I have been to the shopping centre that runs a children's club. They want a yellow and white wheeled reception robot, with a head, a face and two arms, to meet children in the hall. A child holds a club card to it. It greets the child by name, waves a flag, and shows films on a wall from 120 mm discs. They will take five a year.

The card reader is theirs: 134 × 72 mm, 38 mm deep, with two M4 threads 90 mm apart. It must sit below 1 m for small children, and the robot's eyes should lie between 1.1 and 1.4 m.

For the doors, the lift and the store, it may be at most 860 mm wide, 1,550 mm high and 120 kg. With its arms down it must turn on the spot within a 1,100 mm circle. It drives at 2.8 km/h over 12 mm sills and 1:12 ramps, and holds on a ramp when power fails. Staff must be able to push it away with a dead battery.

Children will lean on it and pull it. On the level, 70 N at 1 m height must not lift a wheel. It must stop when its base is touched from any side, and must not run into anyone at full speed. Each arm carries 0.2 kg, swings from hanging to level forward, and gives way when the hand is pulled along that swing with 50 N. The flag must never reach the face, even then. The head turns 45° each way. No cable may show.

It runs on 24 V for two hours at 250 W average, and charges from 100 V mains through an IEC 60320 C14 inlet. An emergency stop goes in a 22 mm hole. The caretaker has only hex keys, and must reach battery and fuses himself.

We are a small machine-building shop. We have no laminating room, and at five a year we will not make steel moulds.

**Design reasoning**

**What the hall asks of the base**

I design for 105 kg, of which 8 kg are ballast. My estimate of the pieces comes to about 113 kg before the harness, so I use 113 kg where weight hurts and 105 kg where it helps. A 1:12 ramp pulls back with 113 × 9.81 / 12 = 92 N. The lean is 70 N m about the floor. The ramp calls for low mass, and the lean for widely spaced wheels inside a narrow outline.

**Six wheels on a floor that isn't flat**

Two driven wheels on the centre line let the robot turn on the spot. Four castors keep it upright. Swivelling castors of 125 mm with 40 mm of trail would sweep a radius of about 102 mm instead of 62, so they would have to stand about 40 mm further in. I use rigid omni wheels instead, 380 mm apart across and 496 mm along.

Six wheels fixed to one plate would leave the driven pair hanging at the foot of a ramp. So each driven wheel lies on a 6 mm S355 cradle that swings about a fore-and-aft pivot, 11 mm down and 15 mm up at the wheel. A sharp ramp foot asks for 10.3 mm down, which 3° of swing would miss with 9.9 mm. So the guide posts' collars let the cradle down 3.4°, or 190 × sin 3.4° = 11.3 mm, where its edge is still 1 mm above the floor plate. The axle's outer nut then dips 1 mm into the plate's window for the wheel. A window that ended at 272 mm would stop the nut at 3.1°, so it reaches out to 277 mm and leaves the nut 4 mm. Two springs of 150 N act 135 mm from the pivot and the wheel stands at 190 mm. That gives 300 × 135 / 190 = 213 N, or about 240 N with the wheel's own weight.

Without ballast the castors would carry 97 × 9.81 − 480 = 472 N, and on the diagonal the first would lift at 71 N m, which leaves nothing for raised arms or an off-centre load. So a steel block of 2.1 kg stands on the floor plate beside each castor.

The castors then carry 105 × 9.81 − 480 = 550 N. They stay down up to 550 × 0.248 = 136 N m fore and aft, and 550 × 0.19 = 105 N m sideways. On the diagonal the first castor lifts at 136 × 105 / √(136² + 105²) = 83 N m.

**Driving and holding each wheel**

A gearmotor in line with the axle would be simplest. With brake, encoder and shaft it is 258 mm long, and the wheel's hub begins 213 mm from the centre line, so two cannot lie end to end. A toothed belt puts one motor ahead of the axle and the other behind it, and the left and right units are identical, turned half round.

The 120 W motor runs at 3,000 rpm through 20:1 and 2:1. That is 75 rpm on a 200 mm wheel, or 2.8 km/h. The ramp and rolling drag need about 115 N, or 5.7 N m a wheel, against 8 rated. From rest against a 12 mm sill the front castors need about 314 × 0.73 = 229 N. Peak torque gives 320 N, and the tyres grip 480 × 0.6 = 288 N.

The 20 mm C45 axle runs in two 6204 bearings. With half the robot on one wheel, 554 N at 46 mm gives 32 MPa at the outer bearing. A spring-applied brake of 0.25 N m on each motor gives 0.25 × 40 / 0.1 × 2 = 200 N, which holds the ramp. Bowden cables from a button at the rear free both brakes for pushing.

**Stopping before a touch, and at one**

With 200 N of braking, 113 kg needs about 170 mm to stop from full speed. A bumper with that stroke would stand about 160 mm further out at both ends, which the turning circle hardly allows. So a laser scanner in a low front window allows full speed only while 1.5 m ahead is free. Otherwise the robot moves at 0.2 m/s, which takes about 11 mm to stop. Backing is held to 0.2 m/s too, and turning on the spot to 24°/s, which keeps the bumper's corners, 467 mm out, under 0.2 m/s.

The bumper is a bent steel hoop in routed foam, sliding 14 mm fore and aft on four sprung pins. Cams open the switches within 4 mm, which leaves 10 mm and the foam. Contact strips under the foam cover the flanks.

**A frame inside a thin skin**

A load-bearing shell would need laminating. Instead a 6 mm steel floor plate, four turned pillars, an aluminium deck, four 30 mm posts and an 8 mm shoulder beam carry everything. The 8 kg battery lies low, above the motors. Flat and bent sheet, sawn section and turned bar need no special tooling.

The large shells are vacuum-formed from 5 mm ABS, which needs only a simple form. That asks for draft and for a split along the sides, so that each half draws off. The face is formed in opal polycarbonate, so that LEDs behind it glow through. Wheel covers, head shells, ears and arm covers are printed in PA12. The wheel covers are printed in halves and bonded.

**Arms that a child may pull**

I estimate a level arm with its load at 2.9 N m. A 20 W motor with a 100:1 gearhead and a 4:1 gear pair gives 6 N m rated, at 45°/s. A rigid drive would pass a child's pull into the gear teeth. So the large gear is clamped between friction discs with 1,400 N, and slips at 2 × 1,400 × 0.3 × 12 mm = 10 N m. The driver stops at 8 N m. A potentiometer on the shaft finds the arm after a slip, and steel posts end the swing 5° past −20° and +90°. The elbows are set by hand and held by friction.

**Keeping the flag under the chin**

A pole held square to the forearm swings its tip up past the face, and a software limit fails as soon as someone pulls the arm through the clutch. I lean the socket back 50° toward the shoulder, and a second pin ends the left elbow's bend at 62°. The ball on the pole then swings at most 207 mm from the shoulder's axis. Its top reaches 864 + 13 + 204 + 21 = 1,102 mm, and the head's underside is at 1,126 mm when level and about 1,109 mm when tilted 10° down. On a straight pole the ball therefore passes under the head from stop to stop, with no software limit. The hand and the pole's foot rise higher, ahead of the face, and I estimate 40 mm of room there.

**Head and films**

The head turns on a 45 mm tube in two thin bearings set 60 mm apart, driven by the arms' type of gearmotor through a 4:1 belt. With ±60° of travel the leads can pass through the tube's 35 mm bore with slack, so no slip ring is needed. The projector looks out of the left eye and the camera out of the right. Tilt only aims the picture, so it is set by hand and locked with screws. The neck cover is closed in front: a slot there would show the head's leads under the chin, and a child could reach the projector's 100 V lead through it. The tilt doesn't need one.

**Power, stop chain and leads**

24 V × 30 Ah is 720 Wh, and two hours at 250 W take 500. The stop button, the bumper switches and both strips lie in one series chain that feeds the motors' contactor and the brake coils, so any open link closes the brakes. Leads rise beside the posts. The inlet and the switches stand on the frame and show through openings, so the rear shell carries no lead.

**Order of build and service**

Drive units, shoulders and neck are built on the bench. The base comes first, with drives, bumper, ballast and castors. Decks and posts follow, then the beam, harness, covers, arms and head, then the front shell. Battery and rear shell come next, and the flag goes in last. Ten outside hex screws open the way to battery and fuses.

**Check against the note**

- Width: met, 776 mm. Turning circle: met, 933 mm. Height: met, 1,400 mm.
- Mass: not shown. 105 kg designed and about 113 kg by pieces, which leaves 7 kg for the harness, too little to trust to an estimate. The harness has to be added up, and the robot weighed before release.
- Reader and eyes: met. The reader's top edge is near 920 mm and the eyes are at about 1,240 mm.
- Speed: met, 2.8 km/h. Holding on an even ramp: met, 200 N against 92. Pushing when dead: not shown. Rolling takes about 115 − 92 = 23 N on the level, but the freed motors turn along through 40:1, and their maker must give that drag.
- Sills: to be tested. The sums above leave about 60 N in hand at the castors. The driven wheels then need a grip of 88 and 47.5 mm levers, 47.5 / 88 = 0.54, of the 0.6 that I assume.
- Ramps: to be tested. A sharp ramp foot asks the wheels to drop 10.3 mm and the cradle gives 11.3. Each spring has then slackened from 150 to about 98 N, so a wheel presses with 2 × 98 × 135 / 190 + 27 = 166 N. Both together grip with 2 × 166 × 0.6 = 199 N, against 115 for driving and 92 for holding.
- Lean: met straight sideways and fore and aft, with 105 and 136 N m against 70. To be tested on the diagonal, where 83 N m leaves 13. Two level arms take 6 of these, and the other 7 allow the robot's weight to lie 7 mm off centre. Whether it lies closer must be weighed at the castors.
- Touch: to be tested at 0.2 m/s. Down a ramp only 200 − 92 = 108 N brake, which takes 21 mm, and the brakes' closing time adds to it. The pins leave 10 mm, so the foam's share has to be worked out. The bumper can't absorb full speed.
- Running into no one at full speed: missed. All rests on the scanner, which sees only one low level and isn't safety-rated. Flanks and rear have no look-ahead, only touch. The scanner must become a safety-rated one that limits the wheel drivers itself; its size, its place and the larger window that it needs have to be worked out. The model below doesn't have it yet, and must not be released without it.
- Arm load and swing: met. Giving way: to be tested. By calculation it takes 31 N at the hand with the elbow square, and about 40 N when lifting the arm's weight too.
- Flag and face: to be tested. The ball clears by 7 mm of height, from which the whip of the 6 mm pole has yet to be taken, the left hand and the pole's foot by an estimated 40 mm. The empty right hand is the weak spot: with its elbow bent square and the head turned and tilted down, it can touch the head if pushed on to its stop. That elbow must get a second pin at 62° too, and its boss and friction disc a hole each for it.
- With no shoulder brake, a raised arm sinks slowly after a stop. That stays open: its speed and its squeeze on a child's fingers must be worked out, or the shoulder motors need brakes.
- Head turn: met, 60° each way. Hidden cables: met, with the neck closed in front. Whether the head stays cool through a film, with air from the gap round the neck, is to be tested.
- Two hours: met by capacity. Inlet, stop button and access with hex keys: met, but two of the ten screws lie about 75 mm deep, so a long-armed 3 mm key must come with the robot.
- Discs: met, the player's slot is 124 mm wide. Greeting by name and the picture's brightness in the hall: not shown. The software isn't in this model, and the projector has to be tried on their wall.

design.py (build123d, millimetres) builds the pieces and their assembly, and ends with product, the parts list, where each made piece names the folder of its shop programs. Its other words: bodies: what moves as one, the first standing still; joins: how the copies of a body hold; joints: a tree, each at 0 in the pose drawn; stops: copies that meet at the end of a range; couples: gears, screws, belts and cables; rolls: how it runs on the floor; springs: their two ends; cables: drawn only; order: each copy with the way it comes from, and how far; show: about six seconds of the product at work; along: threaded on before the wire is fixed; bends: pressed aside as the other moves; yearly: how many are made in a year; spec: the ratings, loads, sizes and flows of such a product; drives: what moves each axis; tools: tool points with their payload. Part 1 of 5:

FILE: design.py
import math
from bisect import bisect
from contextlib import contextmanager
from functools import cache
from itertools import accumulate

from build123d import *


# ---------------------------------------------------------------- sizes of the skin
SHELL_WALL, FACE_WALL, PRINT_WALL = 5, 4, 3
BOND, BUTT, SEAM, DRAFT = 0.2, 0.02, 0.3, 0.03  # glue line, half of a butt joint, half of a seam, lean of formed walls
FOOT_Z, BODY_TOP, CHASSIS_TOP = 76, 1054, 74
# The body: height, half width, half depth, fullness. Depths
BELL_ROWS = [(30, 274, 329, 2.8), (180, 274, 327, 2.8), (280, 273, 311, 2.8), (350, 272, 289, 2.6), (420, 270, 266, 2.4), (455, 262, 254, 2.3),
             (495, 248, 240, 2.3), (570, 239, 219, 2.3), (660, 228, 196, 2.3), (735, 215, 181, 2.3), (850, 188, 160, 2.25), (950, 163, 143, 2.1),
             (1000, 147, 133, 2), (1023, 130, 122, 2), (1043, 103, 100, 2), (1054, 83, 83, 2), (1064, 66, 66, 2), (1090, 44, 44, 2)]
# The haunch over each wheel: height, inner x, outer x, half depth
HAUNCH_ROWS = [(30, 18, 355, 339), (200, 20, 356, 337), (280, 30, 349, 322), (340, 46, 334, 293), (385, 64, 312, 250), (420, 88, 288, 188),
               (450, 116, 264, 110), (500, 150, 220, 30)]
HAUNCH_FULL, HAUNCH_BLEND, HAUNCH_RISE = 3, 14, 56
ARCH = [(98, 50), (102, 180), (113, 277), (134, 337), (165, 383), (218, 420), (261, 450), (300, 482)]  # where the wheel cover meets the body, from the front
# The belly panel: height, half width of its crown, rise of its crown
BELLY_ROWS = [(260, 66, 0), (290, 68, 2), (350, 77, 10), (445, 92, 16), (560, 107, 20), (660, 117, 22), (730, 122, 22)]
BELLY_OUTLINE = [(0, 279), (32, 286), (55, 303), (75, 351), (92, 444), (107, 557), (117, 657), (119, 680)]
BELLY_TOP, BELLY_EDGE, BELLY_LAND = 706, 4, 12
GRILLE_X, GRILLE_Z, GRILLE_PITCH, GRILLE_HOLE = 147, 538, 10, 6
GRILLE_ROWS = [4, 4, 6, 6, 6, 6, 6, 6, 6, 6, 6, 4]  # holes in each row, from the top
SPEAKER_SIZE, SPEAKER_SCREWS, POD_DEPTH = (76, 136), (66, 116), 22
WINDOW, WINDOW_R, WINDOW_Z, WINDOW_Y = (92, 46), 3.5, 135, 327
CHEST_PROFILE = [(-190, 1000), (-262, 734), (-140, 632), (-20, 632), (-20, 1003)]  # y, z
CHEST_HALF_TOP, CHEST_HALF_LOW, CHEST_SCREWS_Z, CHEST_BOSS = 142, 149, (984, 784), 12
READER, READER_Z, READER_PROUD = (134, 72), 872, 38
READER_GLASS, READER_GLASS_Y, READER_LAMP, READER_LAMP_X, READER_RIB_X, READER_SEAM_Y = (62, 40), 8, (10, 24), -55, 38, -18
ANCHOR_Z, ANCHOR_X, SHELL_HOLE, SHELL_SEAT, SHELL_ACCESS = 740, 18, 6.4, 7, 11  # the shells' M5 screws: hole, wall under the head, counterbore
FOOT_SCREWS, REAR_FOOT_SCREWS, FOOT_Y = [(-36, 121.5), (36, 121.5)], [(-70, 94), (70, 94)], 312  # x and z; the faces that they bear on
COVER_X, COVER_STUD = 322, (244, -296)  # the face of a wheel cover's rail, and the stud that its end slides under
SHELL_GAP, ARCH_LAP, ARCH_LIP_Z = 2, 14, (112, 452)  # the joint round each formed shell, and the wheel covers' lip behind it
SEAM_RAIL_Z, SEAM_TIE_Z, SEAM_LAP, SEAM_RIB, SEAM_FEET = (456, 706), (1000, 1046), 28, 22, (186, 16)  # behind the side seams
SEAM_SCREWS_Z, TIE_SCREW_Z, TIE_END_R, SEAM_SCREW_Y, SEAM_HOLE = (470, 565), 1020, 84, 15, 5.5
REAR_PANEL, REAR_PANEL_Z, REAR_PANEL_Y, REAR_PANEL_GAP = (170, 116), 642, 176, 1.5
VENT_Z, VENT_SLOT, VENT_PITCH, VENT_COUNT = 830, (84, 7), 13, 7
HEAD_Z, HEAD_Y, HEAD_HALF = 1233, -70, (341, 107)
FACE_DEPTH, FACE_FULL, SKULL_DEPTH, SKULL_FULL = 85, 4.5, 255, 2.6
CAMERA_EYE, CAMERA_EYE_D = (-174, 1239), 43
LENS_EYE, LENS_EYE_D, BEZEL_R, LOBE_X, LOBE_R = (121, 1238), 68, 63, 206, 41
DOT, DOT_D, BEZEL_FLOOR = (164, 1252), 13, -143
EAR_Y, EAR_ROWS = -20, [(1305, 174, 44, 30), (1335, 176, 40, 27), (1362, 179, 32, 22), (1383, 180, 22, 15), (1395, 181, 12, 9), (1400, 181, 3, 2)]  # height, x, half width, half depth
FACE_SCREW_X, FACE_SEAT, HEAD_FIX, HEAD_FAN = 280, 60, (140, 70, 1168), (90, 118)
NECK, NECK_TOP, COLLAR_R, COLLAR_TOP, NECK_BLEND = (113, 88), 1136, 79, 1064, 9
SHOULDER_X, SHOULDER_Z, SHOULDER_LEAN = 213, 864, 9
# The shoulder cap: along the shoulder's axis, its top, its bottom, half depth
CAP_ROWS = [(-72, -126, 135, 108), (-56, -124, 134, 105), (-40, -121, 132, 102), (-26, -114, 130, 96), (-16, -104, 126, 88), (-9, -90, 119, 77), (-4, -72, 106, 63), (-1, -56, 88, 51), (0, -44, 72, 42)]
CAP_SCREWS, CAP_SEAT = [(-42, -37), (-42, 37), (58, -30), (58, 30)], -9
ARM_R, ARM_IN, ARM_OUT, ARM_LENGTH, ELBOW = 35, 8, 35, 225, 210
FOREARM_R, WRIST, WRIST_HALF, WRIST_IN, WRIST_OUT = 33, 200, 27, 7, 73
CUFF, HAND_AT, HAND_R, HAND_S = 22, 250, 27, 42
FOREARM_DROP = (28, 34)  # degrees below level, left and right
POLE_D, POLE_BELOW, POLE_ABOVE, FINIAL_R = 6, 42, 450, 21
POLE_RAKE, POLE_CANT, POLE_AHEAD = 50, 5, 4  # the flag's socket: degrees back from square to the forearm, degrees outward, ahead of the ball's centre
BUMPER_HALF, BUMPER_CORNER, BUMPER_R, BUMPER_Z = (388, 380), 185, 24, 49

# ---------------------------------------------------------------- sizes of the inside
CHASSIS, CHASSIS_T, CHASSIS_R, CHASSIS_BREAK = (660, 644), 6, 125, 0.3  # its cut edges are broken on both faces
CHASSIS_Z = CHASSIS_TOP - CHASSIS_T
RIB, RIB_LENGTH, RIB_Y, RIB_SCREWS_X = (30, 3), 560, 123, (-262, 0, 262)
WHEEL_R, WHEEL_X, WHEEL_W = 100, 240, 50
# Along the axle, from the robot's middle
AXLE_D, AXLE_ENDS, PULLEY_X, BEARINGS_X, HUB_X = 20, (97, 277), (111, 133), (143, 187), (213, 263)
HOUSING_X, HOUSING_BOLTS_X, HOUSING_BOLTS_Y = (139, 201), (152, 188), 51
HOUSING_R, HOUSING_FOOT, CAP_BOLT_CIRCLE = 34, (120, 14), 58
WHEEL_BEARING, SHOULDER_BEARING, NECK_BEARING = (20, 28.6, 47, 14), (15, 20.4, 32, 9), (45, 50.4, 58, 7)  # 6204, 6002, 6809: bore, inner ring, outside, width
BEARING_GRIP, SEAT_GRIP = 0.02, 0.01  # N7 bores at shoulder and neck; k6 shafts. The wheel bearings' bores are H7, with a lip and a cap
AXLE_KEYS = [(113, 131), (218, 258)]  # DIN 6885 A, 6 x 6
WHEEL_TEETH, WHEEL_PITCH, WHEEL_GEARHEAD = (48, 24), 5, 20  # HTD 450-5M belt
MOTOR_Y, MOTOR_Z, MOTOR_FACE, MOTOR_BOLTS = -127.5, 140, 100, 52
MOTOR_FEET = [(x, MOTOR_Y + y) for x in (60, 82) for y in (-40, 40)]
GUARD_X, GUARD_SCREWS_Y, GUARD_TOP = 122, (-171, 75), 172
BELT_WINDOW, BELT_WINDOW_X, PAN_SCREW_Y = (36, 100), 120, 64
# Each drive unit lies on a cradle that swings about a fore-and-aft pivot: -3.4 and 4.5 degrees are 11 down and 15 up at the wheel
CRADLE_Z, CRADLE_T, CRADLE_HALF, CRADLE_FORK, CRADLE_SWING = 84, 6, 94, 41, (-3.4, 4.5)
CRADLE_TOP = CRADLE_Z + CRADLE_T
PIVOT_X, PIVOT_Z, PIVOT_BLOCK, PIVOT_BOLTS, PIVOT_PLAY = 50, 102, (40, 25, 24), 26, 0.3
GUIDE_X, GUIDE_Y, GUIDE_D, GUIDE_TOP = 185, 76, 10, 141  # a spring on a post before and behind each axle
WHEEL_SPRING = (2.8, 25, 8, 72)  # wire, outside, active coils, free length
GUIDE_PIN, PIVOT_PIN, COVER_PIN = (8, 70), (10, 30), (6, 10)  # ISO 7379 shoulder screws
CASTOR_X, CASTOR_Y, CASTOR_H, CASTOR_D, CASTOR_W, CASTOR_BOLTS = 190, 248, 150, 125, 44, (74, 42)  # omni wheels, which need no room to swivel
CASTOR_PLATE, CASTOR_WINDOW, ROLLER_R, ROLLER_HALF, ROLLERS = (90, 60), (66, 130), 10, 16, 8
CASTOR_BEAM, BEAM_FEET = (474, 62, 6), (260, 40)
BALLAST, BALLAST_AT, BALLAST_PITCH, BALLAST_SEAT = (90, 60, 50), (71, 217), 60, 40  # a steel block beside each castor; its screws' pitch, and how high their heads bear
HOOP_Z, BUMPER_TRAVEL, MOUNT_X, FLANK_MOUNT_Y, MOUNT, MOUNT_BOLTS = 52, 14, 115, 160, (40, 42, 30), 26
BUMPER_SPRING, BUMPER_GAP = (1.1, 11.5, 12, 52), 36  # its fitted length
STRIP, STRIP_LEAD, STRIP_WAY = (4, 16), (6, -60), (300, -118)  # a flank's contact strip: thick, high; its lead's hole in the hoop and its y; the lead's way up
SWITCH_X, SWITCH_Y, SWITCH_T, SWITCH_SCREWS = 33, -293, 10.3, [(-11.1, -5.1), (11.1, 5.1)]  # V-series microswitch, one on either side of each cam
SWITCH_CAM, CAM_RAMP, CAM_Z = (42, 21.5, 10), (8, 30), 53  # wide, long, thick; the length and angle of its ramps
SWITCH_PLATE, SWITCH_PLATE_Y, SWITCH_PLATE_FEET = (92, 76, 5), -274, (35, -250)
SWITCH_Z = CHASSIS_Z - SWITCH_PLATE[2]
HOOP_SET, GUIDE_BORE, FLANK_GAP, NUT_PLATE = 3, 9, 2.5, (42, 15, 5)  # slots let guides and switches follow the welded hoop by 3 each way
SCANNER, SCANNER_Y, SCANNER_FEET = (38, 20, 35), -321, (42, -291)  # across, height of its base, height; its axis stands 6 behind the skin
SCANNER_Z, SCANNER_BACK = WINDOW_Z - SCANNER[2] / 2, SCANNER_Y + SCANNER[0] / 2
SCANNER_BOLTS = [(x, SCANNER_Z + SCANNER[1] / 2) for x in (-13, 13)]
BRACKET_T, NOSE_BRACKET, INLET_BRACKET, INLET_FEET = 4, (104, 54, 55), (170, 40, 90), [(-62, 289), (62, 289)]  # wide, deep, high
BATTERY, TRAY_Z, LEG, LEG_SCREWS = (176, 230, 100), 182, (20, 80), (2 * PIVOT_X, 56)  # above the motors, so that it slides out to the rear
BATTERY_Z = TRAY_Z + 6
FOOT_RAIL, FOOT_RAIL_SCREWS, EARTH_STUD, INLET_STUD = (30, 5, 170), (50, 18), (14, 204), (33, 0)
PILLAR_X, PILLAR_D, DECK_Z, DECK, DECK_T = 180, 25, 310, (440, 400), 6
POST, POST_X, POST_Y, BEAM_Z, BEAM_T = 30, 90, 75, 912, 8
SHELF_Z, SHELF_T, RAIL, RAIL_SCREW_Z, SHELF_SCREWS, SERVICE_SCREWS_Z = 580, 4, (25, 4, 210), 565, (176, 206), (657, 687)
PANEL, PANEL_Z, PANEL_T, PANEL_SCREWS_Z, PANEL_BOARDS_X, PANEL_BOARDS_Z = (210, 180), 790, 5, (715, 865), (-63, 0, 63), 812
DECK_WAYS, PANEL_WAY, BOARD_T, BOARD_LIFT = (236, 256), (50, 756), 1.6, 8
# Boards: size, pattern of the screws
POWER_BOARD, WHEEL_BOARD, JOINT_BOARD, LED_BOARD = ((184, 88), (150, 78)), ((92, 66), (84, 58)), ((60, 78), (52, 70)), ((56, 36), (20, 0))
POWER_BOARD_Y, POWER_POSTS, WHEEL_BOARD_AT = 154, [(21, -40), (-19, 39)], (50, -160)  # two more posts take the push on the middle plugs
WHEEL_BOARD_PLUG, SECOND_STOP_PLUG = (29.5, 27), (57, -6)  # the motor's; that of the stop button's second contact
# Bought units: body, flange, pattern of the screws, place
COMPUTER = ((140, 180, 90), (140, 206), (110, 194), (0, 0))
INVERTER = ((96, 170, 56), (96, 196), (70, 184), (162, 0))
CHARGER = ((96, 170, 64), (96, 196), (70, 184), (-162, 0))
CONVERTER = ((72, 48, 28), (98, 48), (86, 0), (152, -173))
CONTACTOR = ((44, 40, 48), (70, 40), (58, 0), (140, 172))
FUSE_HOLDER = ((70, 36, 30), (96, 36), (84, 0), (-150, 174))
AMPLIFIER = ((110, 76, 45), (136, 76), (124, 56), (0, -42))
RADIO = ((72, 44, 22), (98, 44), (86, 0), (0, -140))
PLAYER, PLAYER_Y, PLAYER_MOUNTS, DAMPER = (140, 150, 40), 94, (160, 120), 15
PLATE_BEND = 8  # inside radius in 5 mm plate
# Along the shoulder's axis, from the cap's outer face
PLATE_S, PLATE_T, PLATE_HALF, PLATE_SCREWS = -49, 5, 66, [(x, y) for x in (118, 138) for y in (-30, 30)]
BARREL_S, BARREL_D, BARREL_BOLTS, GEAR_S, SHAFT_ENDS, ARM_SEAT, POT_S = (-88, -45), 56, 47, (-36, -26), (-112, 24.5), (12, -12), -120
MODULE, GEAR_TEETH, JOINT_GEARHEAD, BACKLASH = 1, (80, 20), 100, 0.08
GEAR_GAP = MODULE * sum(GEAR_TEETH) / 2
SHOULDER_RANGE, POT_POST, ARM_KEY, TAB_WAY = (-20, 90), (22, 155), (-11, 14), (-27, -9)
FINGER, FINGER_DOWELS, STOP_R, STOP_PAST = (56, 14, 5), [(0, -10), (0, 10)], 54, 5  # the stop finger: long, wide, thick; it meets a post 5 degrees past either end of the range
FINGER_PLAY, STOP_D, STOP_FOOT_D, PINION_KEY = 0.3, 16, 22, (3, 1.4)  # the key's width and its depth in the pinion, DIN 6885 A
HUB_BOLTS, BOSS_BOLTS, JOINT_MOTOR_BOLTS = 38, 30, 26
ELBOW_BEND, ELBOW_PIN, TILT_RANGE, TILT_LOCK_R = (30, 90), (17, 60), (-5, 10), 30  # the elbow's pin (radius, angle) and the tilt's lock screws run in slots
FLAG_BEND = 90 - FOREARM_DROP[0]  # the most that the left elbow bends
ELBOW_PINS = [polar(ELBOW_PIN[0], ELBOW_PIN[1] + more) for more in (0, ELBOW_BEND[1] - FLAG_BEND)]  # the second is fitted on the flag's side
DISC_SPRING, ELBOW_PILOT, ELBOW_FLATS, ELBOW_WASHER_T = (31.5, 16.3, 1.25, 1.7), 16, 13, 2  # DIN 2093 B: outside, bore, thick, high as fitted
NECK_BEARINGS_Z, NECK_FOOT, NECK_BOLTS, FLANGE_BOLTS, NECK_PULLEY_Z, NECK_BORE = (962, 1022), 875, 96, 70, (888, 902, 909), 35
NECK_TEETH, NECK_PITCH, NECK_MOTOR_Y, NECK_STOP_R, NECK_STOP_D, PAN_RANGE = (96, 24), 3, 74.6, 37, 8, 60  # HTD 345-3M belt
HOME_Y, YOKE_HALF, YOKE_T, TILT_SCREWS = -78, 51, 3, (52, 34)
PROJECTOR, PROJECTOR_AT, PROJECTOR_MOUNTS = (170, 170, 68), (120, -33), [(x, y) for x in (27, 213) for y in (-95, 42)]
CAMERA_Y, CAMERA_FEET, LED_Z = -86, 33, 1218


# ---------------------------------------------------------------- helpers
HALF_TURN = Rot(0, 0, 180)
FRONT = Plane.XZ  # x across, z up; an offset goes toward the front
CLEAR = {3: 3.4, 4: 4.5, 5: 5.5, 6: 6.6, 8: 9}
SHOULDER_SCREWS = {6: (5, 9.5, 10, 4.5, 3), 8: (6, 11, 13, 5.5, 4), 10: (8, 13, 16, 7, 5)}  # ISO 7379: thread and its length, head across and high, key
CLINCH = {5: (6.4, 8.7, 2), 6: (8.75, 11, 4)}  # self-clinching nuts: hole, across, high


def grid(a, b, x=0, y=0):
    """The four corners of a pattern a by b about (x, y)."""
    return [(x + i * a / 2, y + j * b / 2) for i in (-1, 1) for j in (-1, 1)]


def ring_of(d, count, first=0, x=0, y=0):
    """Places on a pitch circle."""
    return [(x + d / 2 * math.cos(a := math.radians(first + 360 * k / count)), y + d / 2 * math.sin(a)) for k in range(count)]


def polar(r, degrees):
    return r * math.cos(math.radians(degrees)), r * math.sin(math.radians(degrees))


def mirrored(points):
    return [*points, *[(-x, y) for x, y in points]]


def rounds(points, d, start, end, plane=Plane.XY, mode=Mode.ADD):
    """Round bosses on a plane, from start to end along its normal."""
    with BuildSketch(plane.offset(start)) as s:
        with Locations(*points):
            Circle(d / 2)
    extrude(s.sketch, end - start, dir=plane.z_dir, mode=mode)


def holes(points, d, start, end, plane=Plane.XY):
    rounds(points, d, start, end, plane, Mode.SUBTRACT)


def pads(points, size, start, end, r=0, plane=Plane.XY, mode=Mode.ADD):
    """Rectangular pads with corner radius r, from start to end along the plane's normal."""
    with BuildSketch(plane.offset(start)) as s:
        with Locations(*points):
            SlotOverall(max(size), min(size), rotation=90 * (size[1] > size[0])) if 2 * r == min(size) else RectangleRounded(*size, r) if r else Rectangle(*size)
    extrude(s.sketch, end - start, dir=plane.z_dir, mode=mode)


def windows(points, size, start, end, r=0, plane=Plane.XY):
    pads(points, size, start, end, r, plane, Mode.SUBTRACT)


def prism(sketch, start, end, plane=Plane.XY, mode=Mode.ADD):
    extrude(plane.offset(start) * sketch, end - start, dir=plane.z_dir, mode=mode)


def outline(points, r=0, grow=0):
    """A polygon, with its corners rounded."""
    with BuildSketch() as s:
        make_face(Wire.make_polygon(points).edges())
        if grow:
            offset(amount=grow, kind=Kind.INTERSECTION)
        if r:
            fillet(s.vertices(), r)
    return s.sketch


def arc_slot(r, start, end, width, x=0, y=0):
    with BuildSketch() as s:
        with BuildLine():
            middle = CenterArc((x, y), r, start, end - start)
        SlotArc(middle, width)
    return s.sketch


def revolved(profile):
    """Revolves (radius, z) corners about z."""
    revolve(Plane.XZ * outline(profile), Axis.Z)


def row_at(rows, s):
    """The sizes at s, on curves through the rows that never overshoot them."""
    k = min(max(bisect([r[0] for r in rows], s) - 1, 0), len(rows) - 2)
    rate = lambda j: [(v - u) / (rows[j + 1][0] - rows[j][0]) for u, v in zip(rows[j], rows[j + 1])]
    slope = lambda j: rate(0) if j == 0 else rate(j - 1) if j == len(rows) - 1 else [2 * p * q / (p + q) if p * q > 0 else 0 for p, q in zip(rate(j - 1), rate(j))]
    h = rows[k + 1][0] - rows[k][0]
    t = (s - rows[k][0]) / h
    return [(1 + 2 * t) * (1 - t) ** 2 * a + t * (1 - t) ** 2 * h * p + t * t * (3 - 2 * t) * b + t * t * (t - 1) * h * q
            for a, b, p, q in zip(rows[k], rows[k + 1], slope(k), slope(k + 1))][1:]


def normal_of(point, level, turn):
    return (point(level, turn + 0.2) - point(level, turn - 0.2)).cross(point(level + 0.2, turn) - point(level - 0.2, turn)).normalized()


@cache
def even_levels(point, first, last, count, turns):
    """Levels at which the sections lie evenly far apart: a loft through uneven sections bulges."""
    fine = [first + (last - first) * k / 120 for k in range(121)]
    rings = [[point(level, t) for t in turns[::3]] for level in fine]
    run = [0, *accumulate(math.sqrt(sum((q - p).length ** 2 for p, q in zip(a, b))) for a, b in zip(rings, rings[1:]))]
    spots = [(min(bisect(run, s := run[-1] * k / (count - 1)), 120), s) for k in range(count)]
    return [fine[i - 1] + (fine[i] - fine[i - 1]) * (s - run[i - 1]) / (run[i] - run[i - 1]) for i, s in spots]


def sculpted(point, levels, turns, wall=0, closed=False, along=Vector(0, 0, 1), through=None):
    """A loft through sections of the surface point(level, turn), or of the surface that lies wall under it. Open sections close straight, or through a corner."""
    sections, levels = [], even_levels(point, *levels, tuple(turns))
    for level in levels:
        ring = [point(level, t) - normal_of(point, level, t) * wall for t in turns]
        mean = sum(p.dot(along) for p in ring) / len(ring)
        if level in (levels[0], levels[-1]):
            ring = [p + along * (mean - p.dot(along)) for p in ring]
        curve = Edge.make_spline(ring, periodic=closed, parameters=list(range(len(ring) + closed)))
        back = [] if closed else [ring[-1], *([Vector(*through, mean)] if through else []), ring[0]]
        sections.append(Wire([curve, *(Edge.make_line(a, b) for a, b in zip(back, back[1:]))]))
    return Solid.make_loft(sections)


def oval_loft(rows, wall=0, count=14):
    """A loft along z through ellipses (z, x, half length, half width), or the room that lies wall inside it."""
    def point(k, turn):
        z, x, a, b = row_at([(i, *r) for i, r in enumerate(rows)], k)
        return Vector(x + a * math.cos(math.radians(turn)), b * math.sin(math.radians(turn)), z)
    return sculpted(point, (0, len(rows) - 1, count), range(50, 410, 20), wall, True)


# ---------------------------------------------------------------- outer bodies
def bell_point(z, turn):
    """The front half of the body; turn is 0 straight ahead, and past 90 the wall runs on with its draft."""
    a, b, n = row_at(BELL_ROWS, z)
    c, s = math.sin(math.radians(turn)), -math.cos(math.radians(turn))
    r = a / abs(c) if s > 0 else (abs(c / a) ** n + abs(s / b) ** n) ** (-1 / n)
    return Vector(r * c * (1 + DRAFT * r * s / a), r * s, z)


def bell_y(x, z):
    a, b, n = row_at(BELL_ROWS, z)
    y = 0
    for _ in range(6):
        y = -b * (1 - abs(x / (a + DRAFT * y)) ** n) ** (1 / n)
    return y


@cache
def arch_line():
    curve = Edge.make_spline([Vector(*p) for p in ARCH])
    return [(*tuple(curve.position_at(k / 80))[:2], *tuple(curve.tangent_at(k / 80))[:2]) for k in range(81)]


def haunch_point(z, turn):
    """The haunch, which rises out of the body along the arch."""
    def beyond(u, v, a, b, n):
        r = (abs(u / a) ** n + abs(v / b) ** n) ** (1 / n)
        return (r - 1) / math.hypot(abs(u / a / r) ** (n - 1) / a, abs(v / b / r) ** (n - 1) / b)
    (a, b, n), (x0, x1, depth) = row_at(BELL_ROWS, z), row_at(HAUNCH_ROWS, z)
    c, s = math.sin(math.radians(turn)), -math.cos(math.radians(turn))
    low, high = 150, 500
    for _ in range(34):
        r = (low + high) / 2
        p, q = beyond(r * c / (1 + DRAFT * r * s / a), r * s, a, b, n), beyond(r * c - (x0 + x1) / 2, r * s, (x1 - x0) / 2, depth, HAUNCH_FULL)
        low, high = (r, high) if min(p, q) < max(HAUNCH_BLEND - abs(p - q), 0) ** 3 / (6 * HAUNCH_BLEND ** 2) else (low, r)
    root = bell_point(z, turn)
    x, height, along_x, along_z = min(arch_line(), key=lambda q: math.hypot(q[0] - root.X, q[1] - z))
    inside = min(max(((root.X - x) * along_z - (z - height) * along_x) / HAUNCH_RISE, -0.5), 1)
    return root + (Vector(r * c, r * s, z) - root) * (1 - (1 - inside) ** 2)


def belly_point(z, x):
    half, rise = row_at(BELLY_ROWS, z)
    return Vector(x, bell_y(x, z) - BELLY_EDGE - rise * (1 - (x / half) ** 2), z)


def head_point(level, turn):
    """Level runs from the middle of the face (-90) over the widest section (0) to the back of the head (90)."""
    depth, n = (FACE_DEPTH, FACE_FULL) if level < 0 else (SKULL_DEPTH, SKULL_FULL)
    c, s = math.cos(math.radians(level)), math.sin(math.radians(level))
    k = (c ** n + abs(s) ** n) ** (-1 / n)
    y, r = depth * k * s, k * c
    a, b = (r * (h + 1.5 * DRAFT * (y if level < 0 else 0)) for h in HEAD_HALF)
    return Vector(a * math.cos(math.radians(turn)), HEAD_Y + y, HEAD_Z - b * math.sin(math.radians(turn)))


def face_point(level, turn):
    """The face, which runs on behind its rim with its draft."""
    if level <= 0:
        return head_point(level, turn)
    y = FACE_DEPTH * math.tan(math.radians(level))
    return Vector((HEAD_HALF[0] + 1.5 * DRAFT * y) * math.cos(math.radians(turn)), HEAD_Y + y, HEAD_Z - (HEAD_HALF[1] + 1.5 * DRAFT * y) * math.sin(math.radians(turn)))


@cache
def bell(wall=0):
    return sculpted(bell_point, (36, 1080, 46), [7.5 * k for k in range(-14, 15)], wall)


@cache
def haunch(wall=0):
    return sculpted(haunch_point, (50, 470, 22), [12 + 3.5 * k for k in range(25)], wall, through=(20 - wall, 60 + wall))


@cache
def belly(wall=0):
    return sculpted(belly_point, (262, 730, 16), range(-130, 131, 26), wall, through=(0, -60 + wall))


@cache
def face_body(wall=0):
    return sculpted(face_point, (-76, 16, 20), range(0, 360, 12), wall, True, Vector(0, 1, 0))


@cache
def skull(wall=0):
    return sculpted(head_point, (0, 84, 14), range(0, 360, 12), wall, True, Vector(0, 1, 0))


@cache
def cap(wall=0):
    return oval_loft([(s, (top + bottom) / 2, (bottom - top) / 2, half) for s, top, bottom, half in CAP_ROWS], wall)


def arch(grow=0):
    """The left wheel cover's outline from the front."""
    with BuildSketch() as s:
        with BuildLine():
            edge = Spline(*[(x - grow * math.sin(a), z + grow * math.cos(a)) for (x, z), p, q in zip(ARCH, [ARCH[0], *ARCH], [*ARCH[1:], ARCH[-1]]) for a in [math.atan2(q[1] - p[1], q[0] - p[0])]])
            Polyline(edge @ 1, (400, ARCH[-1][1]), (400, ARCH[0][1]), edge @ 0)
        make_face()
    return s.sketch


def belly_outline(inset=0):
    with BuildSketch() as s:
        with BuildLine():
            side = [(x * (1 - inset / BELLY_OUTLINE[-1][0]) - (inset / 4 if x else 0), z + inset * max(1 - x / 75, 0)) for x, z in BELLY_OUTLINE]
            edge = Spline(*[(-x, z) for x, z in side[:0:-1]], *side)
            Polyline(edge @ 1, (side[-1][0], BELLY_TOP - inset), (-side[-1][0], BELLY_TOP - inset), edge @ 0)
        make_face()
    return s.sketch


def keyhole(grow=0):
    """The outline of the projector's eye."""
    with BuildSketch() as s:
        with Locations(LENS_EYE):
            Circle(BEZEL_R + grow)
        with Locations(((LENS_EYE[0] + LOBE_X) / 2, LENS_EYE[1])):
            SlotCenterToCenter(LOBE_X - LENS_EYE[0], 2 * (LOBE_R + grow))
        fillet([v for v in s.vertices() if LENS_EYE[0] + 20 < v.X < LOBE_X - 5], 18 - grow)
    return s.sketch


def grille_plane(side):
    """The plane that touches the body at a speaker grille, with z outward."""
    at = lambda x, z: Vector(x, bell_y(x, z), z)
    x = side * GRILLE_X
    up = at(x, GRILLE_Z + 1) - at(x, GRILLE_Z - 1)
    out = (at(x + 1, GRILLE_Z) - at(x - 1, GRILLE_Z)).cross(up)
    return Plane(at(x, GRILLE_Z), x_dir=up.cross(out), z_dir=out)


def seam_seats(z):
    """Where a screw bears on the body before and behind the left seam, with z outward."""
    turn = 90 - math.degrees(math.atan2(SEAM_SCREW_Y, row_at(BELL_ROWS, z)[0]))
    at, out = bell_point(z, turn), normal_of(bell_point, z, turn)
    return [Plane((at.X, k * at.Y, at.Z), z_dir=(out.X, k * out.Y, out.Z)).location for k in (1, -1)]


def seam_holes(*levels):
    """The seats along both edges of a shell that lies as the front one."""
    return [Plane(turn * seat) for z in levels for turn, seat in zip((Location(), HALF_TURN), seam_seats(z))]


GRILLE_HOLES = [((k - (n - 1) / 2) * GRILLE_PITCH, ((len(GRILLE_ROWS) - 1) / 2 - row) * GRILLE_PITCH) for row, n in enumerate(GRILLE_ROWS) for k in range(n)]
SHOULDER_NOTCH = [(223, 721), (214, 735), (196, 762), (177, 790), (158, 822), (142.5, 860), (137.5, 898), (141, 934), (148, 962), (154, 978), (161, 995)]  # along the cap's edge, so that a shell draws off past it
SHOULDER = Pos(SHOULDER_X, 0, SHOULDER_Z) * Rot(0, 90 - SHOULDER_LEAN, 0)  # z runs out along the axis, x down the hanging arm
SHOULDERS = [SHOULDER, HALF_TURN * SHOULDER]
READER_CABLE = (30, 872)


def shoulder_notch():
    with BuildSketch() as s:
        with BuildLine():
            edge = Spline(*SHOULDER_NOTCH)
            Polyline(edge @ 1, (280, SHOULDER_NOTCH[-1][1]), (280, SHOULDER_NOTCH[0][1]), edge @ 0)
        make_face()
    return s.sketch


# ---------------------------------------------------------------- shells and covers
@cache
def shell_blank():
    """What the front and the rear shell share, lying as the front one."""
    with BuildPart() as p:
        add(bell())
        pads([(0, -250 - SHELL_GAP / 2)], (800, 500), FOOT_Z, BODY_TOP, mode=Mode.INTERSECT)
        add(bell(SHELL_WALL), mode=Mode.SUBTRACT)
        for cut in (arch(SHELL_GAP - SEAM), shoulder_notch()):
            prism(cut, -10, 400, FRONT, Mode.SUBTRACT)
            prism(cut.mirror(Plane.YZ), -10, 400, FRONT, Mode.SUBTRACT)
        windows([(0, WINDOW_Z)], WINDOW, 250, 400, WINDOW_R, FRONT)
        holes([(-ANCHOR_X, ANCHOR_Z), (ANCHOR_X, ANCHOR_Z)], SHELL_ACCESS, 100, 300, FRONT)
        for seat in seam_holes(*SEAM_SCREWS_Z):
            holes([(0, 0)], SEAM_HOLE, -2 * SHELL_WALL, 2, seat)
    return p.part


def make_front_shell():
    with BuildPart() as p:
        add(shell_blank())
        holes([READER_CABLE], 24, 100, 300, FRONT)
        for side in (1, -1):
            holes(GRILLE_HOLES, GRILLE_HOLE, -14, 4, grille_plane(side))
    return p.part


VENTS = [(0, VENT_Z + (k - (VENT_COUNT - 1) / 2) * VENT_PITCH) for k in range(VENT_COUNT)]


def make_rear_shell():
    with BuildPart() as p:
        add(shell_blank())
        windows([(0, REAR_PANEL_Z)], REAR_PANEL, 100, 300, 10, FRONT)
        holes(REAR_FOOT_SCREWS, SHELL_ACCESS, 250, 400, FRONT)
        windows(VENTS, VENT_SLOT, 100, 300, VENT_SLOT[1] / 2, FRONT)
        for seat in seam_holes(TIE_SCREW_Z):
            holes([(0, 0)], SEAM_HOLE, -2 * SHELL_WALL, 2, seat)
    return p.part


COVER_SCREWS = REAR_FOOT_SCREWS  # y and z on the flank


def arch_lip():
    """A step that runs along the arch, from inside the cover's wall to behind the shell."""
    def spot_of(x, y, z):
        return z, math.degrees(math.atan2(x / (1 + DRAFT * y / row_at(BELL_ROWS, z)[0]), -y))

    def on_arch(turn):
        low, high = ARCH[0][1], ARCH[-1][1]
        for _ in range(30):
            z = (low + high) / 2
            low, high = (z, high) if bell_point(z, turn).X > row_at([(height, x) for x, height, *_ in arch_line()], z)[0] else (low, z)
        return z, turn
    front = [spot_of(x, bell_y(x, z), z) for x, z, *_ in arch_line()[7:62:3]]
    spots = front + [on_arch(turn) for turn in range(round(front[-1][1]) + 5, 98, 5)]
    line, sections = [bell_point(*spot) for spot in spots], []
    face, back = SHELL_WALL + 2 * SEAM, SHELL_WALL + 2 * SEAM + PRINT_WALL
    for k, (at, spot) in enumerate(zip(line, spots)):
        out, along = normal_of(bell_point, *spot), line[min(k + 1, len(line) - 1)] - line[max(k - 1, 0)]
        under, cut = out.cross(along).normalized(), along.cross(Vector(0, 1, 0))
        lean = out.dot(cut) / under.dot(cut)  # the shell's edge is routed from the front
        corner = lambda skin, u, depth: skin(*(q := spot_of(*at + under * u))) - normal_of(bell_point, *q) * depth
        root = [corner(haunch_point, u + 2 * lean, 2) for u in (-5, -1)]
        lip = [corner(bell_point, u + face * lean, depth) for u, depth in ((-1, face), (ARCH_LAP, face), (ARCH_LAP, back), (-5, back))]
        sections.append(Wire.make_polygon(root + lip))
    return Solid.make_loft(sections)


@cache
def make_wheel_cover_a():
    """Front left and rear right. It slides on from the side, under a stud at its end, and is screwed on its flank."""
    (x, y), screw, foot = COVER_STUD, COVER_SCREWS[:1], CHASSIS_TOP + COVER_PIN[1] - 0.3
    with BuildPart() as p:
        add(haunch())
        pads([(200, -250 - BUTT)], (400, 500), FOOT_Z, 450, mode=Mode.INTERSECT)
        prism(arch(-SEAM), -10, 400, FRONT, Mode.INTERSECT)
        add(haunch(PRINT_WALL), mode=Mode.SUBTRACT)
        with BuildPart():  # the flange on the seam and the foot rail
            pads([(320, -2 - BUTT)], (120, 4), FOOT_Z, 420)
            pads([(255, -200)], (290, 396), FOOT_Z, FOOT_Z + 4)
            add(haunch(PRINT_WALL / 2), mode=Mode.INTERSECT)
            add(Pos(-12, 10) * haunch(PRINT_WALL / 2), mode=Mode.SUBTRACT)
        with BuildPart():  # the lip on which the shell's arch lies
            add(arch_lip())
            pads([(200, -250 - BUTT)], (400, 500), *ARCH_LIP_Z, mode=Mode.INTERSECT)
        with BuildPart():  # the screw's boss and the forked foot
            rounds(screw, 20, COVER_X, 400, Plane.YZ)
            pads([(x + 2, y - 20)], (26, 62), FOOT_Z, foot, 3)
            add(haunch(PRINT_WALL / 2), mode=Mode.INTERSECT)
        pads([(x + 2, y)], (24, 20), CHASSIS_TOP, FOOT_Z + 1, 2)
        windows([(x - 10, y)], (20 + COVER_PIN[0] + 1, COVER_PIN[0] + 1), CHASSIS_TOP, foot, (COVER_PIN[0] + 1) / 2)
        holes(screw, SHELL_ACCESS, COVER_X + SHELL_SEAT, 400, Plane.YZ)
        holes(screw, SHELL_HOLE, COVER_X, 400, Plane.YZ)
    return p.part


def make_wheel_cover_b():
    """Front right and rear left."""
    with BuildPart() as p:
        add(make_wheel_cover_a().mirror(Plane.YZ))
    return p.part


BELLY_SLANT = Rot(-24, 0, 0)  # it lies across the printer's chamber


def make_belly_panel():
    front = Plane(BELLY_SLANT * FRONT.location)
    with BuildPart() as p:
        add(BELLY_SLANT * belly())
        prism(belly_outline(), 100, 400, front, Mode.INTERSECT)
        add(BELLY_SLANT * bell(-BOND), mode=Mode.SUBTRACT)
        with BuildPart(mode=Mode.SUBTRACT):
            add(BELLY_SLANT * belly(PRINT_WALL))
            prism(belly_outline(BELLY_LAND), 100, 400, front, Mode.INTERSECT)
    return p.part


def chest_y(z):
    (y0, z0), (y1, z1) = CHEST_PROFILE[:2]
    return y0 + (y1 - y0) * (z - z0) / (z1 - z0)


CHEST_FACE = Plane((0, chest_y(READER_Z), READER_Z), x_dir=(1, 0, 0), z_dir=(0, CHEST_PROFILE[1][1] - CHEST_PROFILE[0][1], CHEST_PROFILE[0][0] - CHEST_PROFILE[1][0]))
READER_SCREWS = [(-45, 0), (45, 0)]


def chest_body(wall=0):
    with BuildPart() as p:
        prism(outline(CHEST_PROFILE, grow=-wall), -200, 200, Plane.YZ)
        prism(outline([(wall - CHEST_HALF_LOW, 620), (CHEST_HALF_LOW - wall, 620), (CHEST_HALF_TOP - wall, 1010), (wall - CHEST_HALF_TOP, 1010)]), -10, 300, FRONT, Mode.INTERSECT)
        fillet([e for e in p.edges() if e.center().Y < -25], 6 - wall)
    return p.part


def make_chest_box():
    with BuildPart() as p:
        add(chest_body())
        add(chest_body(PRINT_WALL), mode=Mode.SUBTRACT)
        for z in CHEST_SCREWS_Z:
            rounds([(0, z)], 15, -chest_y(z) - CHEST_BOSS, -chest_y(z) - 2.5, FRONT)
            holes([(0, z)], 8.5, -chest_y(z) - 6, 300, FRONT)
            holes([(0, z)], CLEAR[4], 100, 300, FRONT)
        holes(READER_SCREWS, CLEAR[4], -5, 1, CHEST_FACE)
        holes([(0, 0)], 24, -5, 1, CHEST_FACE)
        add(bell(-2 * SEAM), mode=Mode.SUBTRACT)
        with BuildPart(mode=Mode.SUBTRACT):
            add(belly(-2 * SEAM))
            pads([(0, 600)], (2 * BELLY_OUTLINE[-1][0] + 1, 2 * (BELLY_TOP + 1 - 600)), 100, 400, 0, FRONT, Mode.INTERSECT)
        for place in SHOULDERS:
            add(place * cap(-2 * SEAM), mode=Mode.SUBTRACT)
    return p.part


def make_shoulder_cap():
    with BuildPart() as p:
        add(cap())
        add(cap(PRINT_WALL), mode=Mode.SUBTRACT)
        add(SHOULDER.inverse() * bell(-2 * SEAM), mode=Mode.SUBTRACT)
        split(bisect_by=Plane.XZ)
        mirror(about=Plane.XZ)
        with BuildPart():
            rounds(CAP_SCREWS, 14, CAP_SEAT, 0)
            add(cap(PRINT_WALL / 2), mode=Mode.INTERSECT)
        holes(CAP_SCREWS, 8.5, CAP_SEAT + 4, 1)
        holes(CAP_SCREWS, CLEAR[4], CAP_SEAT, 1)
        holes([(0, 0)], 31, -5, 1)
    return p.part


def make_face_shell():
    with BuildPart() as p:
        add(face_body())
        split(bisect_by=FRONT.offset(SEAM - HEAD_Y))
        add(face_body(FACE_WALL), mode=Mode.SUBTRACT)
        holes([CAMERA_EYE], CAMERA_EYE_D, 100, 200, FRONT)
        prism(keyhole(), 100, 200, FRONT, Mode.SUBTRACT)
    return p.part


def make_eye_bezel():
    floor = -BEZEL_FLOOR
    with BuildPart() as p:
        prism(keyhole(-BOND), floor - 3, 170, FRONT)
        add(face_body(), mode=Mode.INTERSECT)
        with BuildPart():
            prism(keyhole(6), floor - 6, 170, FRONT)
            add(face_body(FACE_WALL + BOND), mode=Mode.INTERSECT)
        loft([FRONT.offset(floor) * keyhole(-14), FRONT.offset(floor + 14) * keyhole(-2)], ruled=True, mode=Mode.SUBTRACT)
        prism(keyhole(-8), floor - 7, floor - 3, FRONT, Mode.SUBTRACT)
        holes([LENS_EYE], LENS_EYE_D, 100, 170, FRONT)
        holes([DOT], DOT_D + 2 * BOND, floor - 2, 170, FRONT)
        holes([DOT], DOT_D - 3, 100, 170, FRONT)
    return p.part


HEAD_PLATE_Z, HEAD_PLATE_T, HEAD_PLATE_HALF, FORK_Y = 1185, 5, 223, -48
HEAD_PLATE_TOP = HEAD_PLATE_Z + HEAD_PLATE_T
HEAD_SCREWS = [(HEAD_FIX[0] + k, HEAD_FIX[2]) for k in (-12, 12)]


@cache
def make_head_shell_left():
    a, b = HEAD_HALF
    with BuildPart() as p:
        add(skull())
        split(bisect_by=FRONT.offset(-HEAD_Y - SEAM), keep=Keep.BOTTOM)
        add(skull(PRINT_WALL), mode=Mode.SUBTRACT)
        with BuildPart():  # the lip that enters the face
            with BuildSketch(FRONT.offset(-HEAD_Y - SEAM)):
                with Locations((0, HEAD_Z)):
                    Ellipse(a - 1.6, b - 1.6)
            extrude(amount=-4)
            with BuildSketch(FRONT.offset(-HEAD_Y - SEAM)):
                with Locations((0, HEAD_Z)):
                    Ellipse(a - 5.6, b - 5.6)
            extrude(amount=6)
            with BuildSketch(FRONT.offset(-HEAD_Y)):
                with Locations((0, HEAD_Z)):
                    Ellipse(a - 9, b - 9)
            extrude(amount=10, both=True, mode=Mode.SUBTRACT)
        with BuildPart():  # the flange on the seam, the bracket and the fork for the head plate, and the tube for the face's screw
            pads([(2, 80)], (4, 240), 1100, 1360)
            add(skull(12), mode=Mode.SUBTRACT)
            pads([(HEAD_FIX[0], HEAD_FIX[1] + 6)], (44, 12), 1120, HEAD_PLATE_Z - 3)
            pads([(HEAD_FIX[0], HEAD_FIX[1] + 40)], (4, 60), 1120, HEAD_PLATE_Z - 5)
            pads([(HEAD_PLATE_HALF + 14, FORK_Y)], (52, 12), 1120, HEAD_PLATE_TOP + 9)
            windows([(0, FORK_Y)], (2 * HEAD_PLATE_HALF + 2, 14), HEAD_PLATE_Z - 0.4, HEAD_PLATE_TOP + 0.4)
            pads([(HEAD_FAN[0], HEAD_Z)], (68, 68), -200, -HEAD_FAN[1], 6, FRONT)
            pads([(HEAD_FAN[0], HEAD_Z)], (62, 62), -200, -HEAD_FAN[1] - 10, 3, FRONT, Mode.SUBTRACT)
            rounds([(FACE_SCREW_X, HEAD_Z)], 15, -200, FACE_SEAT, FRONT)
            pads([(FACE_SCREW_X + 50, HEAD_Z)], (100, 3), -30, FACE_SEAT - 2, 0, FRONT)
            add(skull(PRINT_WALL / 2), mode=Mode.INTERSECT)
        split(bisect_by=Plane.YZ.offset(SEAM / 2))
        holes(HEAD_SCREWS, 5, -HEAD_FIX[1] - 12, -HEAD_FIX[1], FRONT)
        holes([(HEAD_FAN[0], HEAD_Z)], 56, -HEAD_FAN[1] - 11, -HEAD_FAN[1], FRONT)
        holes(grid(50, 50, HEAD_FAN[0], HEAD_Z), 2.8, -HEAD_FAN[1] - 11, -HEAD_FAN[1], FRONT)
        holes([(FACE_SCREW_X, HEAD_Z)], 10, -200, FACE_SEAT - 6, FRONT)
        holes([(FACE_SCREW_X, HEAD_Z)], CLEAR[4], 0, 100, FRONT)
        windows([(0, 2)], (NECK[0] + 5, NECK[1] + 20), 1100, 1160, 10)
        holes([(EAR_ROWS[1][1], EAR_Y)], 20 + 2 * BOND, 1290, 1350)
        windows([(HEAD_FAN[0] + k * 8.5, HEAD_Z) for k in range(-3, 4)], (4.5, 52), -200, -HEAD_FAN[1] - 12, 2.25, FRONT)
    return p.part


def make_head_shell_right():
    with BuildPart() as p:
        add(make_head_shell_left().mirror(Plane.YZ))
    return p.part


@cache
def make_left_ear():
    with BuildPart() as p:
        add(Pos(0, EAR_Y) * oval_loft(EAR_ROWS, count=20))
        add(skull(-BOND), mode=Mode.SUBTRACT)
        rounds([(EAR_ROWS[1][1], EAR_Y)], 20, 1314, 1335)
        add(Pos(0, EAR_Y) * oval_loft([(1336, 176, 36, 23), (1362, 179, 28, 18), (1381, 180, 19, 12), (1391, 181, 10, 7)], count=8), mode=Mode.SUBTRACT)
        holes([(EAR_ROWS[1][1], EAR_Y)], 14, 1314, 1340)
    return p.part


def make_right_ear():
    with BuildPart() as p:
        add(make_left_ear().mirror(Plane.YZ))
    return p.part


YOKE_Z, TILT_Z, COVER_TABS = 1054, 1104, [(0, -31), (0, 31)]


def make_neck_cover():
    w, d = NECK
    with BuildPart() as p:
        revolved([(0, BODY_TOP + 2), (COLLAR_R + 2, BODY_TOP + 2), (COLLAR_R - 3, COLLAR_TOP - 2), (COLLAR_R - 8, COLLAR_TOP), (60, COLLAR_TOP + 3), (0, COLLAR_TOP + 3)])
        pads([(0, 0)], NECK, COLLAR_TOP, NECK_TOP, 6)
        for z, grow, r in ((COLLAR_TOP - 1, NECK_BLEND, 28), (COLLAR_TOP + NECK_BLEND + 1, -1, 6)):  # the blend into the collar
            with BuildSketch(Plane.XY.offset(z)):
                RectangleRounded(w + 2 * grow, d + 2 * grow, r)
        loft(ruled=True)
        windows([(0, 0)], (w - 6, d - 6), BODY_TOP, NECK_TOP, 3)
        pads([(0, s * 34) for s in (1, -1)], (13, 16), YOKE_Z + 3, YOKE_Z + 8)
        holes(COVER_TABS, CLEAR[4], YOKE_Z, YOKE_Z + 8)
        windows([(0, TILT_Z - 13.5)], (24, 45), -60, 60, 4, Plane.YZ)  # for the key that sets the tilt
    return p.part


BAR_IN, BAR_OUT, ARM_SCREWS = 20, 26, [(55, 0), (155, 0)]  # the bar in the upper arm


def arm_slab(start, end, wall, mode=Mode.ADD):
    pads([(ARM_LENGTH / 2, 0)], (ARM_LENGTH + 2 * (ARM_R - wall), 2 * (ARM_R - wall)), start, end, ARM_R - wall, mode=mode)

def make_arm_tray():
    """The inner half of the upper arm."""
    with BuildPart() as p:
        arm_slab(ARM_IN, ARM_IN + 6, 0)
        fillet(p.edges().group_by(Axis.Z)[0], 2)
        rounds([(0, 0)], 2 * ARM_R - 2, 2.5, ARM_IN + 2)
        arm_slab(ARM_IN + 2.5, ARM_IN + 6, 2.5, Mode.SUBTRACT)
        holes([(0, 0)], 2 * ARM_R - 8, 5, ARM_IN + 3)
        holes([(0, 0)], 30, 0, ARM_IN)
        rounds(ARM_SCREWS, 14, ARM_IN + 1, BAR_IN)
        holes(ARM_SCREWS, 5, BAR_IN - 9, BAR_IN)
    return p.part


def make_arm_cover():
    """The outer half of the upper arm."""
    with BuildPart() as p:
        arm_slab(ARM_IN + 6 + SEAM, ARM_OUT, 0)
        fillet(p.edges().group_by(Axis.Z)[-1], 3)
        arm_slab(ARM_IN, ARM_OUT - 2.5, 2.5, Mode.SUBTRACT)
        rounds(ARM_SCREWS, 14, BAR_OUT, ARM_OUT - 1)
        holes(ARM_SCREWS, 8.5, BAR_OUT + 5, ARM_OUT)
        holes(ARM_SCREWS, CLEAR[4], BAR_OUT, ARM_OUT)
        holes([(ELBOW, 0)], 45, BAR_OUT, ARM_OUT)
        holes([(0, 0)], 11.5, BAR_OUT, ARM_OUT)  # for the one screw that takes the arm off
    return p.part


FOREBAR_IN, FOREBAR_OUT, FOREBAR_SCREWS, LID_SCREWS = 38, 42, [(110, 0), (160, 0)], [(75, 0), (184, 0)]
FOREARM_ROOT = ARM_OUT + 0.8
FOREARM_SEAM = [(-40, 44), (20, 44), (WRIST, WRIST_OUT - 9)]  # length, place along the elbow's axis


def forearm_side(wall=0):
    with BuildSketch() as s:
        with BuildLine():
            r, w = FOREARM_R - wall, WRIST_HALF - wall
            Polyline((0, r), (WRIST - wall, w), (WRIST - wall, -w), (0, -r))
            ThreePointArc((0, -r), (-r, 0), (0, r))
        make_face()
    return s.sketch


def seam_at(length):
    (a, u), (b, v) = FOREARM_SEAM[1:]
    return u + (v - u) * (length - a) / (b - a)


def make_forearm():
    with BuildPart() as p:
        prism(forearm_side(), 0, 80)
        prism(outline([(-40, FOREARM_ROOT), (60, FOREARM_ROOT), (WRIST, WRIST_IN), *FOREARM_SEAM[::-1]]), -50, 50, FRONT, Mode.INTERSECT)
        solid = p.part
        with BuildPart(mode=Mode.SUBTRACT):
            prism(forearm_side(PRINT_WALL), 0, 80)
            prism(outline([(-40, FOREBAR_IN), (62, FOREBAR_IN), (WRIST, WRIST_IN + 3), (WRIST, 80), (-40, 80)]), -50, 50, FRONT, Mode.INTERSECT)
        holes([(0, 0)], 46, 30, 40)
        with BuildPart():  # ribs that tie the bosses to the walls
            pads(FOREBAR_SCREWS, (PRINT_WALL, 2 * FOREARM_R), 0, FOREBAR_IN - 1)
            add(solid, mode=Mode.INTERSECT)
        for x, y in FOREBAR_SCREWS:
            rounds([(x, y)], 13, FOREARM_ROOT - (x - 60) * 0.205 + 1.5, FOREBAR_IN)
        holes(FOREBAR_SCREWS, 5, FOREBAR_IN - 8, FOREBAR_IN)
        for (x, y), foot in zip(LID_SCREWS, (34.5, 12)):
            rounds([(x, y)], 9, foot, seam_at(x) - 2)
            holes([(x, y)], 2.3, seam_at(x) - 13, 80)
        windows([(0, HAND_S - 2)], (36, 36), WRIST - 5, WRIST, 4, Plane.YZ)
    return p.part


def make_forearm_lid():
    lifted = lambda near, far: [(x, s + (far if x > 20 else near)) for x, s in FOREARM_SEAM]
    with BuildPart() as p:
        prism(forearm_side(), 0, 80)
        prism(outline([*lifted(SEAM, SEAM), *lifted(8.5, 9)[::-1]]), -50, 50, FRONT, Mode.INTERSECT)
        with BuildPart(mode=Mode.SUBTRACT):
            prism(forearm_side(PRINT_WALL), 0, 80)
            prism(outline([*lifted(-2, -2), *lifted(6.5, 6.5)[::-1]]), -50, 50, FRONT, Mode.INTERSECT)
        for x, y in LID_SCREWS:
            rounds([(x, y)], 10, seam_at(x) - 2, seam_at(x) + 7.5)
            holes([(x, y)], 6.2, seam_at(x) + 1, 80)
            holes([(x, y)], 3.2, 30, 80)
        holes([(0, 0)], 11.5, 44, 60)  # for the head of the elbow's screw
    return p.part


STEM_D, STEM_END, STEM_SCREW = 16, WRIST + 2, WRIST + 11
POLE_SOCKET = Plane.ZX.location * Rot(0, -POLE_RAKE, 0) * Rot(-POLE_CANT, 0, 0) * Pos(POLE_AHEAD, 0, 0)  # in the hand: z runs up the pole, y outward
POLE_SCREW = POLE_SOCKET * FRONT.location  # z runs out along its set screw


def make_cuff():
    mid, wide = (WRIST_IN + WRIST_OUT) / 2, WRIST_OUT - WRIST_IN
    with BuildPart() as p:
        pads([(0, mid)], (2 * WRIST_HALF, wide - 2), WRIST + BOND, WRIST + CUFF - 4, 6, Plane.YZ)
        fillet(p.edges().group_by(Axis.X)[-1], 4)
        rounds([(0, HAND_S)], 44, WRIST + 10, WRIST + CUFF, Plane.YZ)
        pads([(0, HAND_S - 2)], (36 - 2 * BOND, 36 - 2 * BOND), WRIST - 5, WRIST + 1, 4, Plane.YZ)
        holes([(0, HAND_S)], STEM_D + 0.4, WRIST - 6, WRIST + CUFF, Plane.YZ)
        holes([(STEM_SCREW, 0)], CLEAR[4], 0, HAND_S)
        holes([(STEM_SCREW, 0)], 8, 0, HAND_S - 18)
    return p.part


def make_hand():
    """Along z from the ball's centre. Its socket leans the flag back over the cuff, toward the shoulder."""
    neck = WRIST + CUFF - HAND_AT
    with BuildPart() as p:
        Sphere(HAND_R, rotation=(0, 0, 45))
        rounds([(0, 0)], 30, neck, -15)
        revolved([(0, STEM_END - HAND_AT), (STEM_D / 2 - 1, STEM_END - HAND_AT), (STEM_D / 2, STEM_END - HAND_AT + 1), (STEM_D / 2, neck), (0, neck)])
        holes([(0, 0)], POLE_D + 0.1, -30, 30, Plane(POLE_SOCKET))
        holes([(0, 0)], 4, 0, 30, Plane(POLE_SCREW))
        holes([(0, STEM_SCREW - HAND_AT)], 4, -10, 10, Plane.YZ)
    return p.part


def make_flag_pole():
    with BuildPart() as p:
        rounds([(0, 0)], POLE_D, -POLE_BELOW, POLE_ABOVE)
    return p.part


FINIAL_FOOT = -20


def make_finial():
    with BuildPart() as p:
        Sphere(FINIAL_R)
        split(bisect_by=Plane.XY.offset(FINIAL_FOOT))
        holes([(0, 0)], POLE_D + 2 * BOND, FINIAL_FOOT, 0)
    return p.part


def bumper_path(inset, z=0):
    """The front half of a line round the bumper, inset from its outside."""
    w, h, r = BUMPER_HALF[0] - inset, BUMPER_HALF[1] - inset, BUMPER_CORNER - inset
    with BuildLine(Plane.XY.offset(z)) as line:
        FilletPolyline((w, -BUTT), (w, -h), (-w, -h), (-w, -BUTT), radius=r)
    return line.wire()


def bumper_outline(inset):
    with BuildSketch() as s:
        RectangleRounded(2 * (BUMPER_HALF[0] - inset), 2 * (BUMPER_HALF[1] - inset), BUMPER_CORNER - inset)
    return s.sketch


CUSHION, HOOP, STRIP_GROOVE = 42, (6, 30), STRIP[1] + 1  # the cushion's depth; the hoop's thickness and height


def make_bumper_cushion():
    """The front or the rear half."""
    centre = BUMPER_HALF[0] - BUMPER_R
    with BuildPart() as p:
        with BuildSketch(FRONT.offset(BUTT)):
            with Locations((centre, BUMPER_Z)):
                Circle(BUMPER_R)
                Rectangle(BUMPER_R, 2 * BUMPER_R, align=(Align.MAX, Align.CENTER), mode=Mode.SUBTRACT)
                Rectangle(CUSHION - BUMPER_R - BUTT, 2 * BUMPER_R, align=(Align.MAX, Align.CENTER))
        sweep(path=bumper_path(BUMPER_R, BUMPER_Z))
        holes(mirrored([(MOUNT_X, HOOP_Z)]), 10, 300, BUMPER_HALF[1] - CUSHION + 9, FRONT)  # room for the guide pins' ends
        with BuildPart(mode=Mode.SUBTRACT):  # a groove all round for the contact strips
            prism(bumper_outline(CUSHION - STRIP[0] - BUTT), HOOP_Z - STRIP_GROOVE / 2, HOOP_Z + STRIP_GROOVE / 2)
    return p.part


ELBOWS = [place * Pos(ELBOW, 0, 0) * Rot(0, 0, side * (drop - 90)) for place, drop, side in zip(SHOULDERS, FOREARM_DROP, (1, -1))]
HANDS = [place * Pos(HAND_AT, 0, HAND_S) * Rot(0, 90, 0) * turn for place, turn in zip(ELBOWS, (HALF_TURN, Location()))]  # both sockets lean back
POLE = HANDS[0] * POLE_SOCKET
FLAG = [(0, 417), (7, 417), (60, 311), (55, 278), (28, 243), (2, 138), (-21, 209), (-4, 305), (0, 311)]  # outward from the pole, height on it
FLAG_SLEEVE, CLOTH = (318, 417), 0.5


def make_flag():
    r = POLE_D / 2 + BOND / 2
    with BuildPart() as p:
        prism(outline(FLAG), r, r + CLOTH, Plane.YZ)
        with BuildSketch(Plane.XY.offset(FLAG_SLEEVE[0])):
            Circle(r + CLOTH)
            Circle(r, mode=Mode.SUBTRACT)
            Rectangle(9, 9, align=(Align.MIN, Align.MIN), mode=Mode.SUBTRACT)
            with Locations((0, r)):
                Rectangle(2, CLOTH, align=(Align.MIN, Align.MIN))
        extrude(amount=FLAG_SLEEVE[1] - FLAG_SLEEVE[0])
    return p.part


@cache
def foot_frame():
    """Bonded behind the low window of either shell."""
    w, h = WINDOW
    with BuildPart() as p:
        pads([(0, WINDOW_Z)], (w + 24, h + 24), 316, 340, 8, FRONT)
        pads([(0, 92)], (176, 28), FOOT_Y, 340, 4, FRONT)
        pads([(0, 105)], (w + 24, 20), 316, 340, 0, FRONT)
        add(bell(SHELL_WALL + BOND), mode=Mode.INTERSECT)
        pads([(0, WINDOW_Z)], (w - 1.2, h - 1.2), 316, WINDOW_Y - 3 - BOND / 2, WINDOW_R, FRONT)
        windows([(0, WINDOW_Z)], (w - 10, h - 10), 300, 340, 2, FRONT)
    return p.part


def make_front_foot_frame():
    """The black niche in which the scanner stands. It is screwed to the nose bracket from outside."""
    (w, h), (across, _, high) = WINDOW, SCANNER
    with BuildPart() as p:
        add(foot_frame())
        pads([(0, WINDOW_Z)], (w - 1.2, h - 1.2), FOOT_Y, WINDOW_Y - 1, WINDOW_R, FRONT)
        windows([(0, WINDOW_Z)], (w - 5, h - 5), FOOT_Y + PRINT_WALL, WINDOW_Y, 2, FRONT)  # its depth
        rounds(FOOT_SCREWS, 16, FOOT_Y, FOOT_Y + SHELL_SEAT, FRONT)
        holes(FOOT_SCREWS, SHELL_HOLE, FOOT_Y, 340, FRONT)
        windows([(0, WINDOW_Z)], (across + 4, high + 4), FOOT_Y, WINDOW_Y, 2, FRONT)
    return p.part
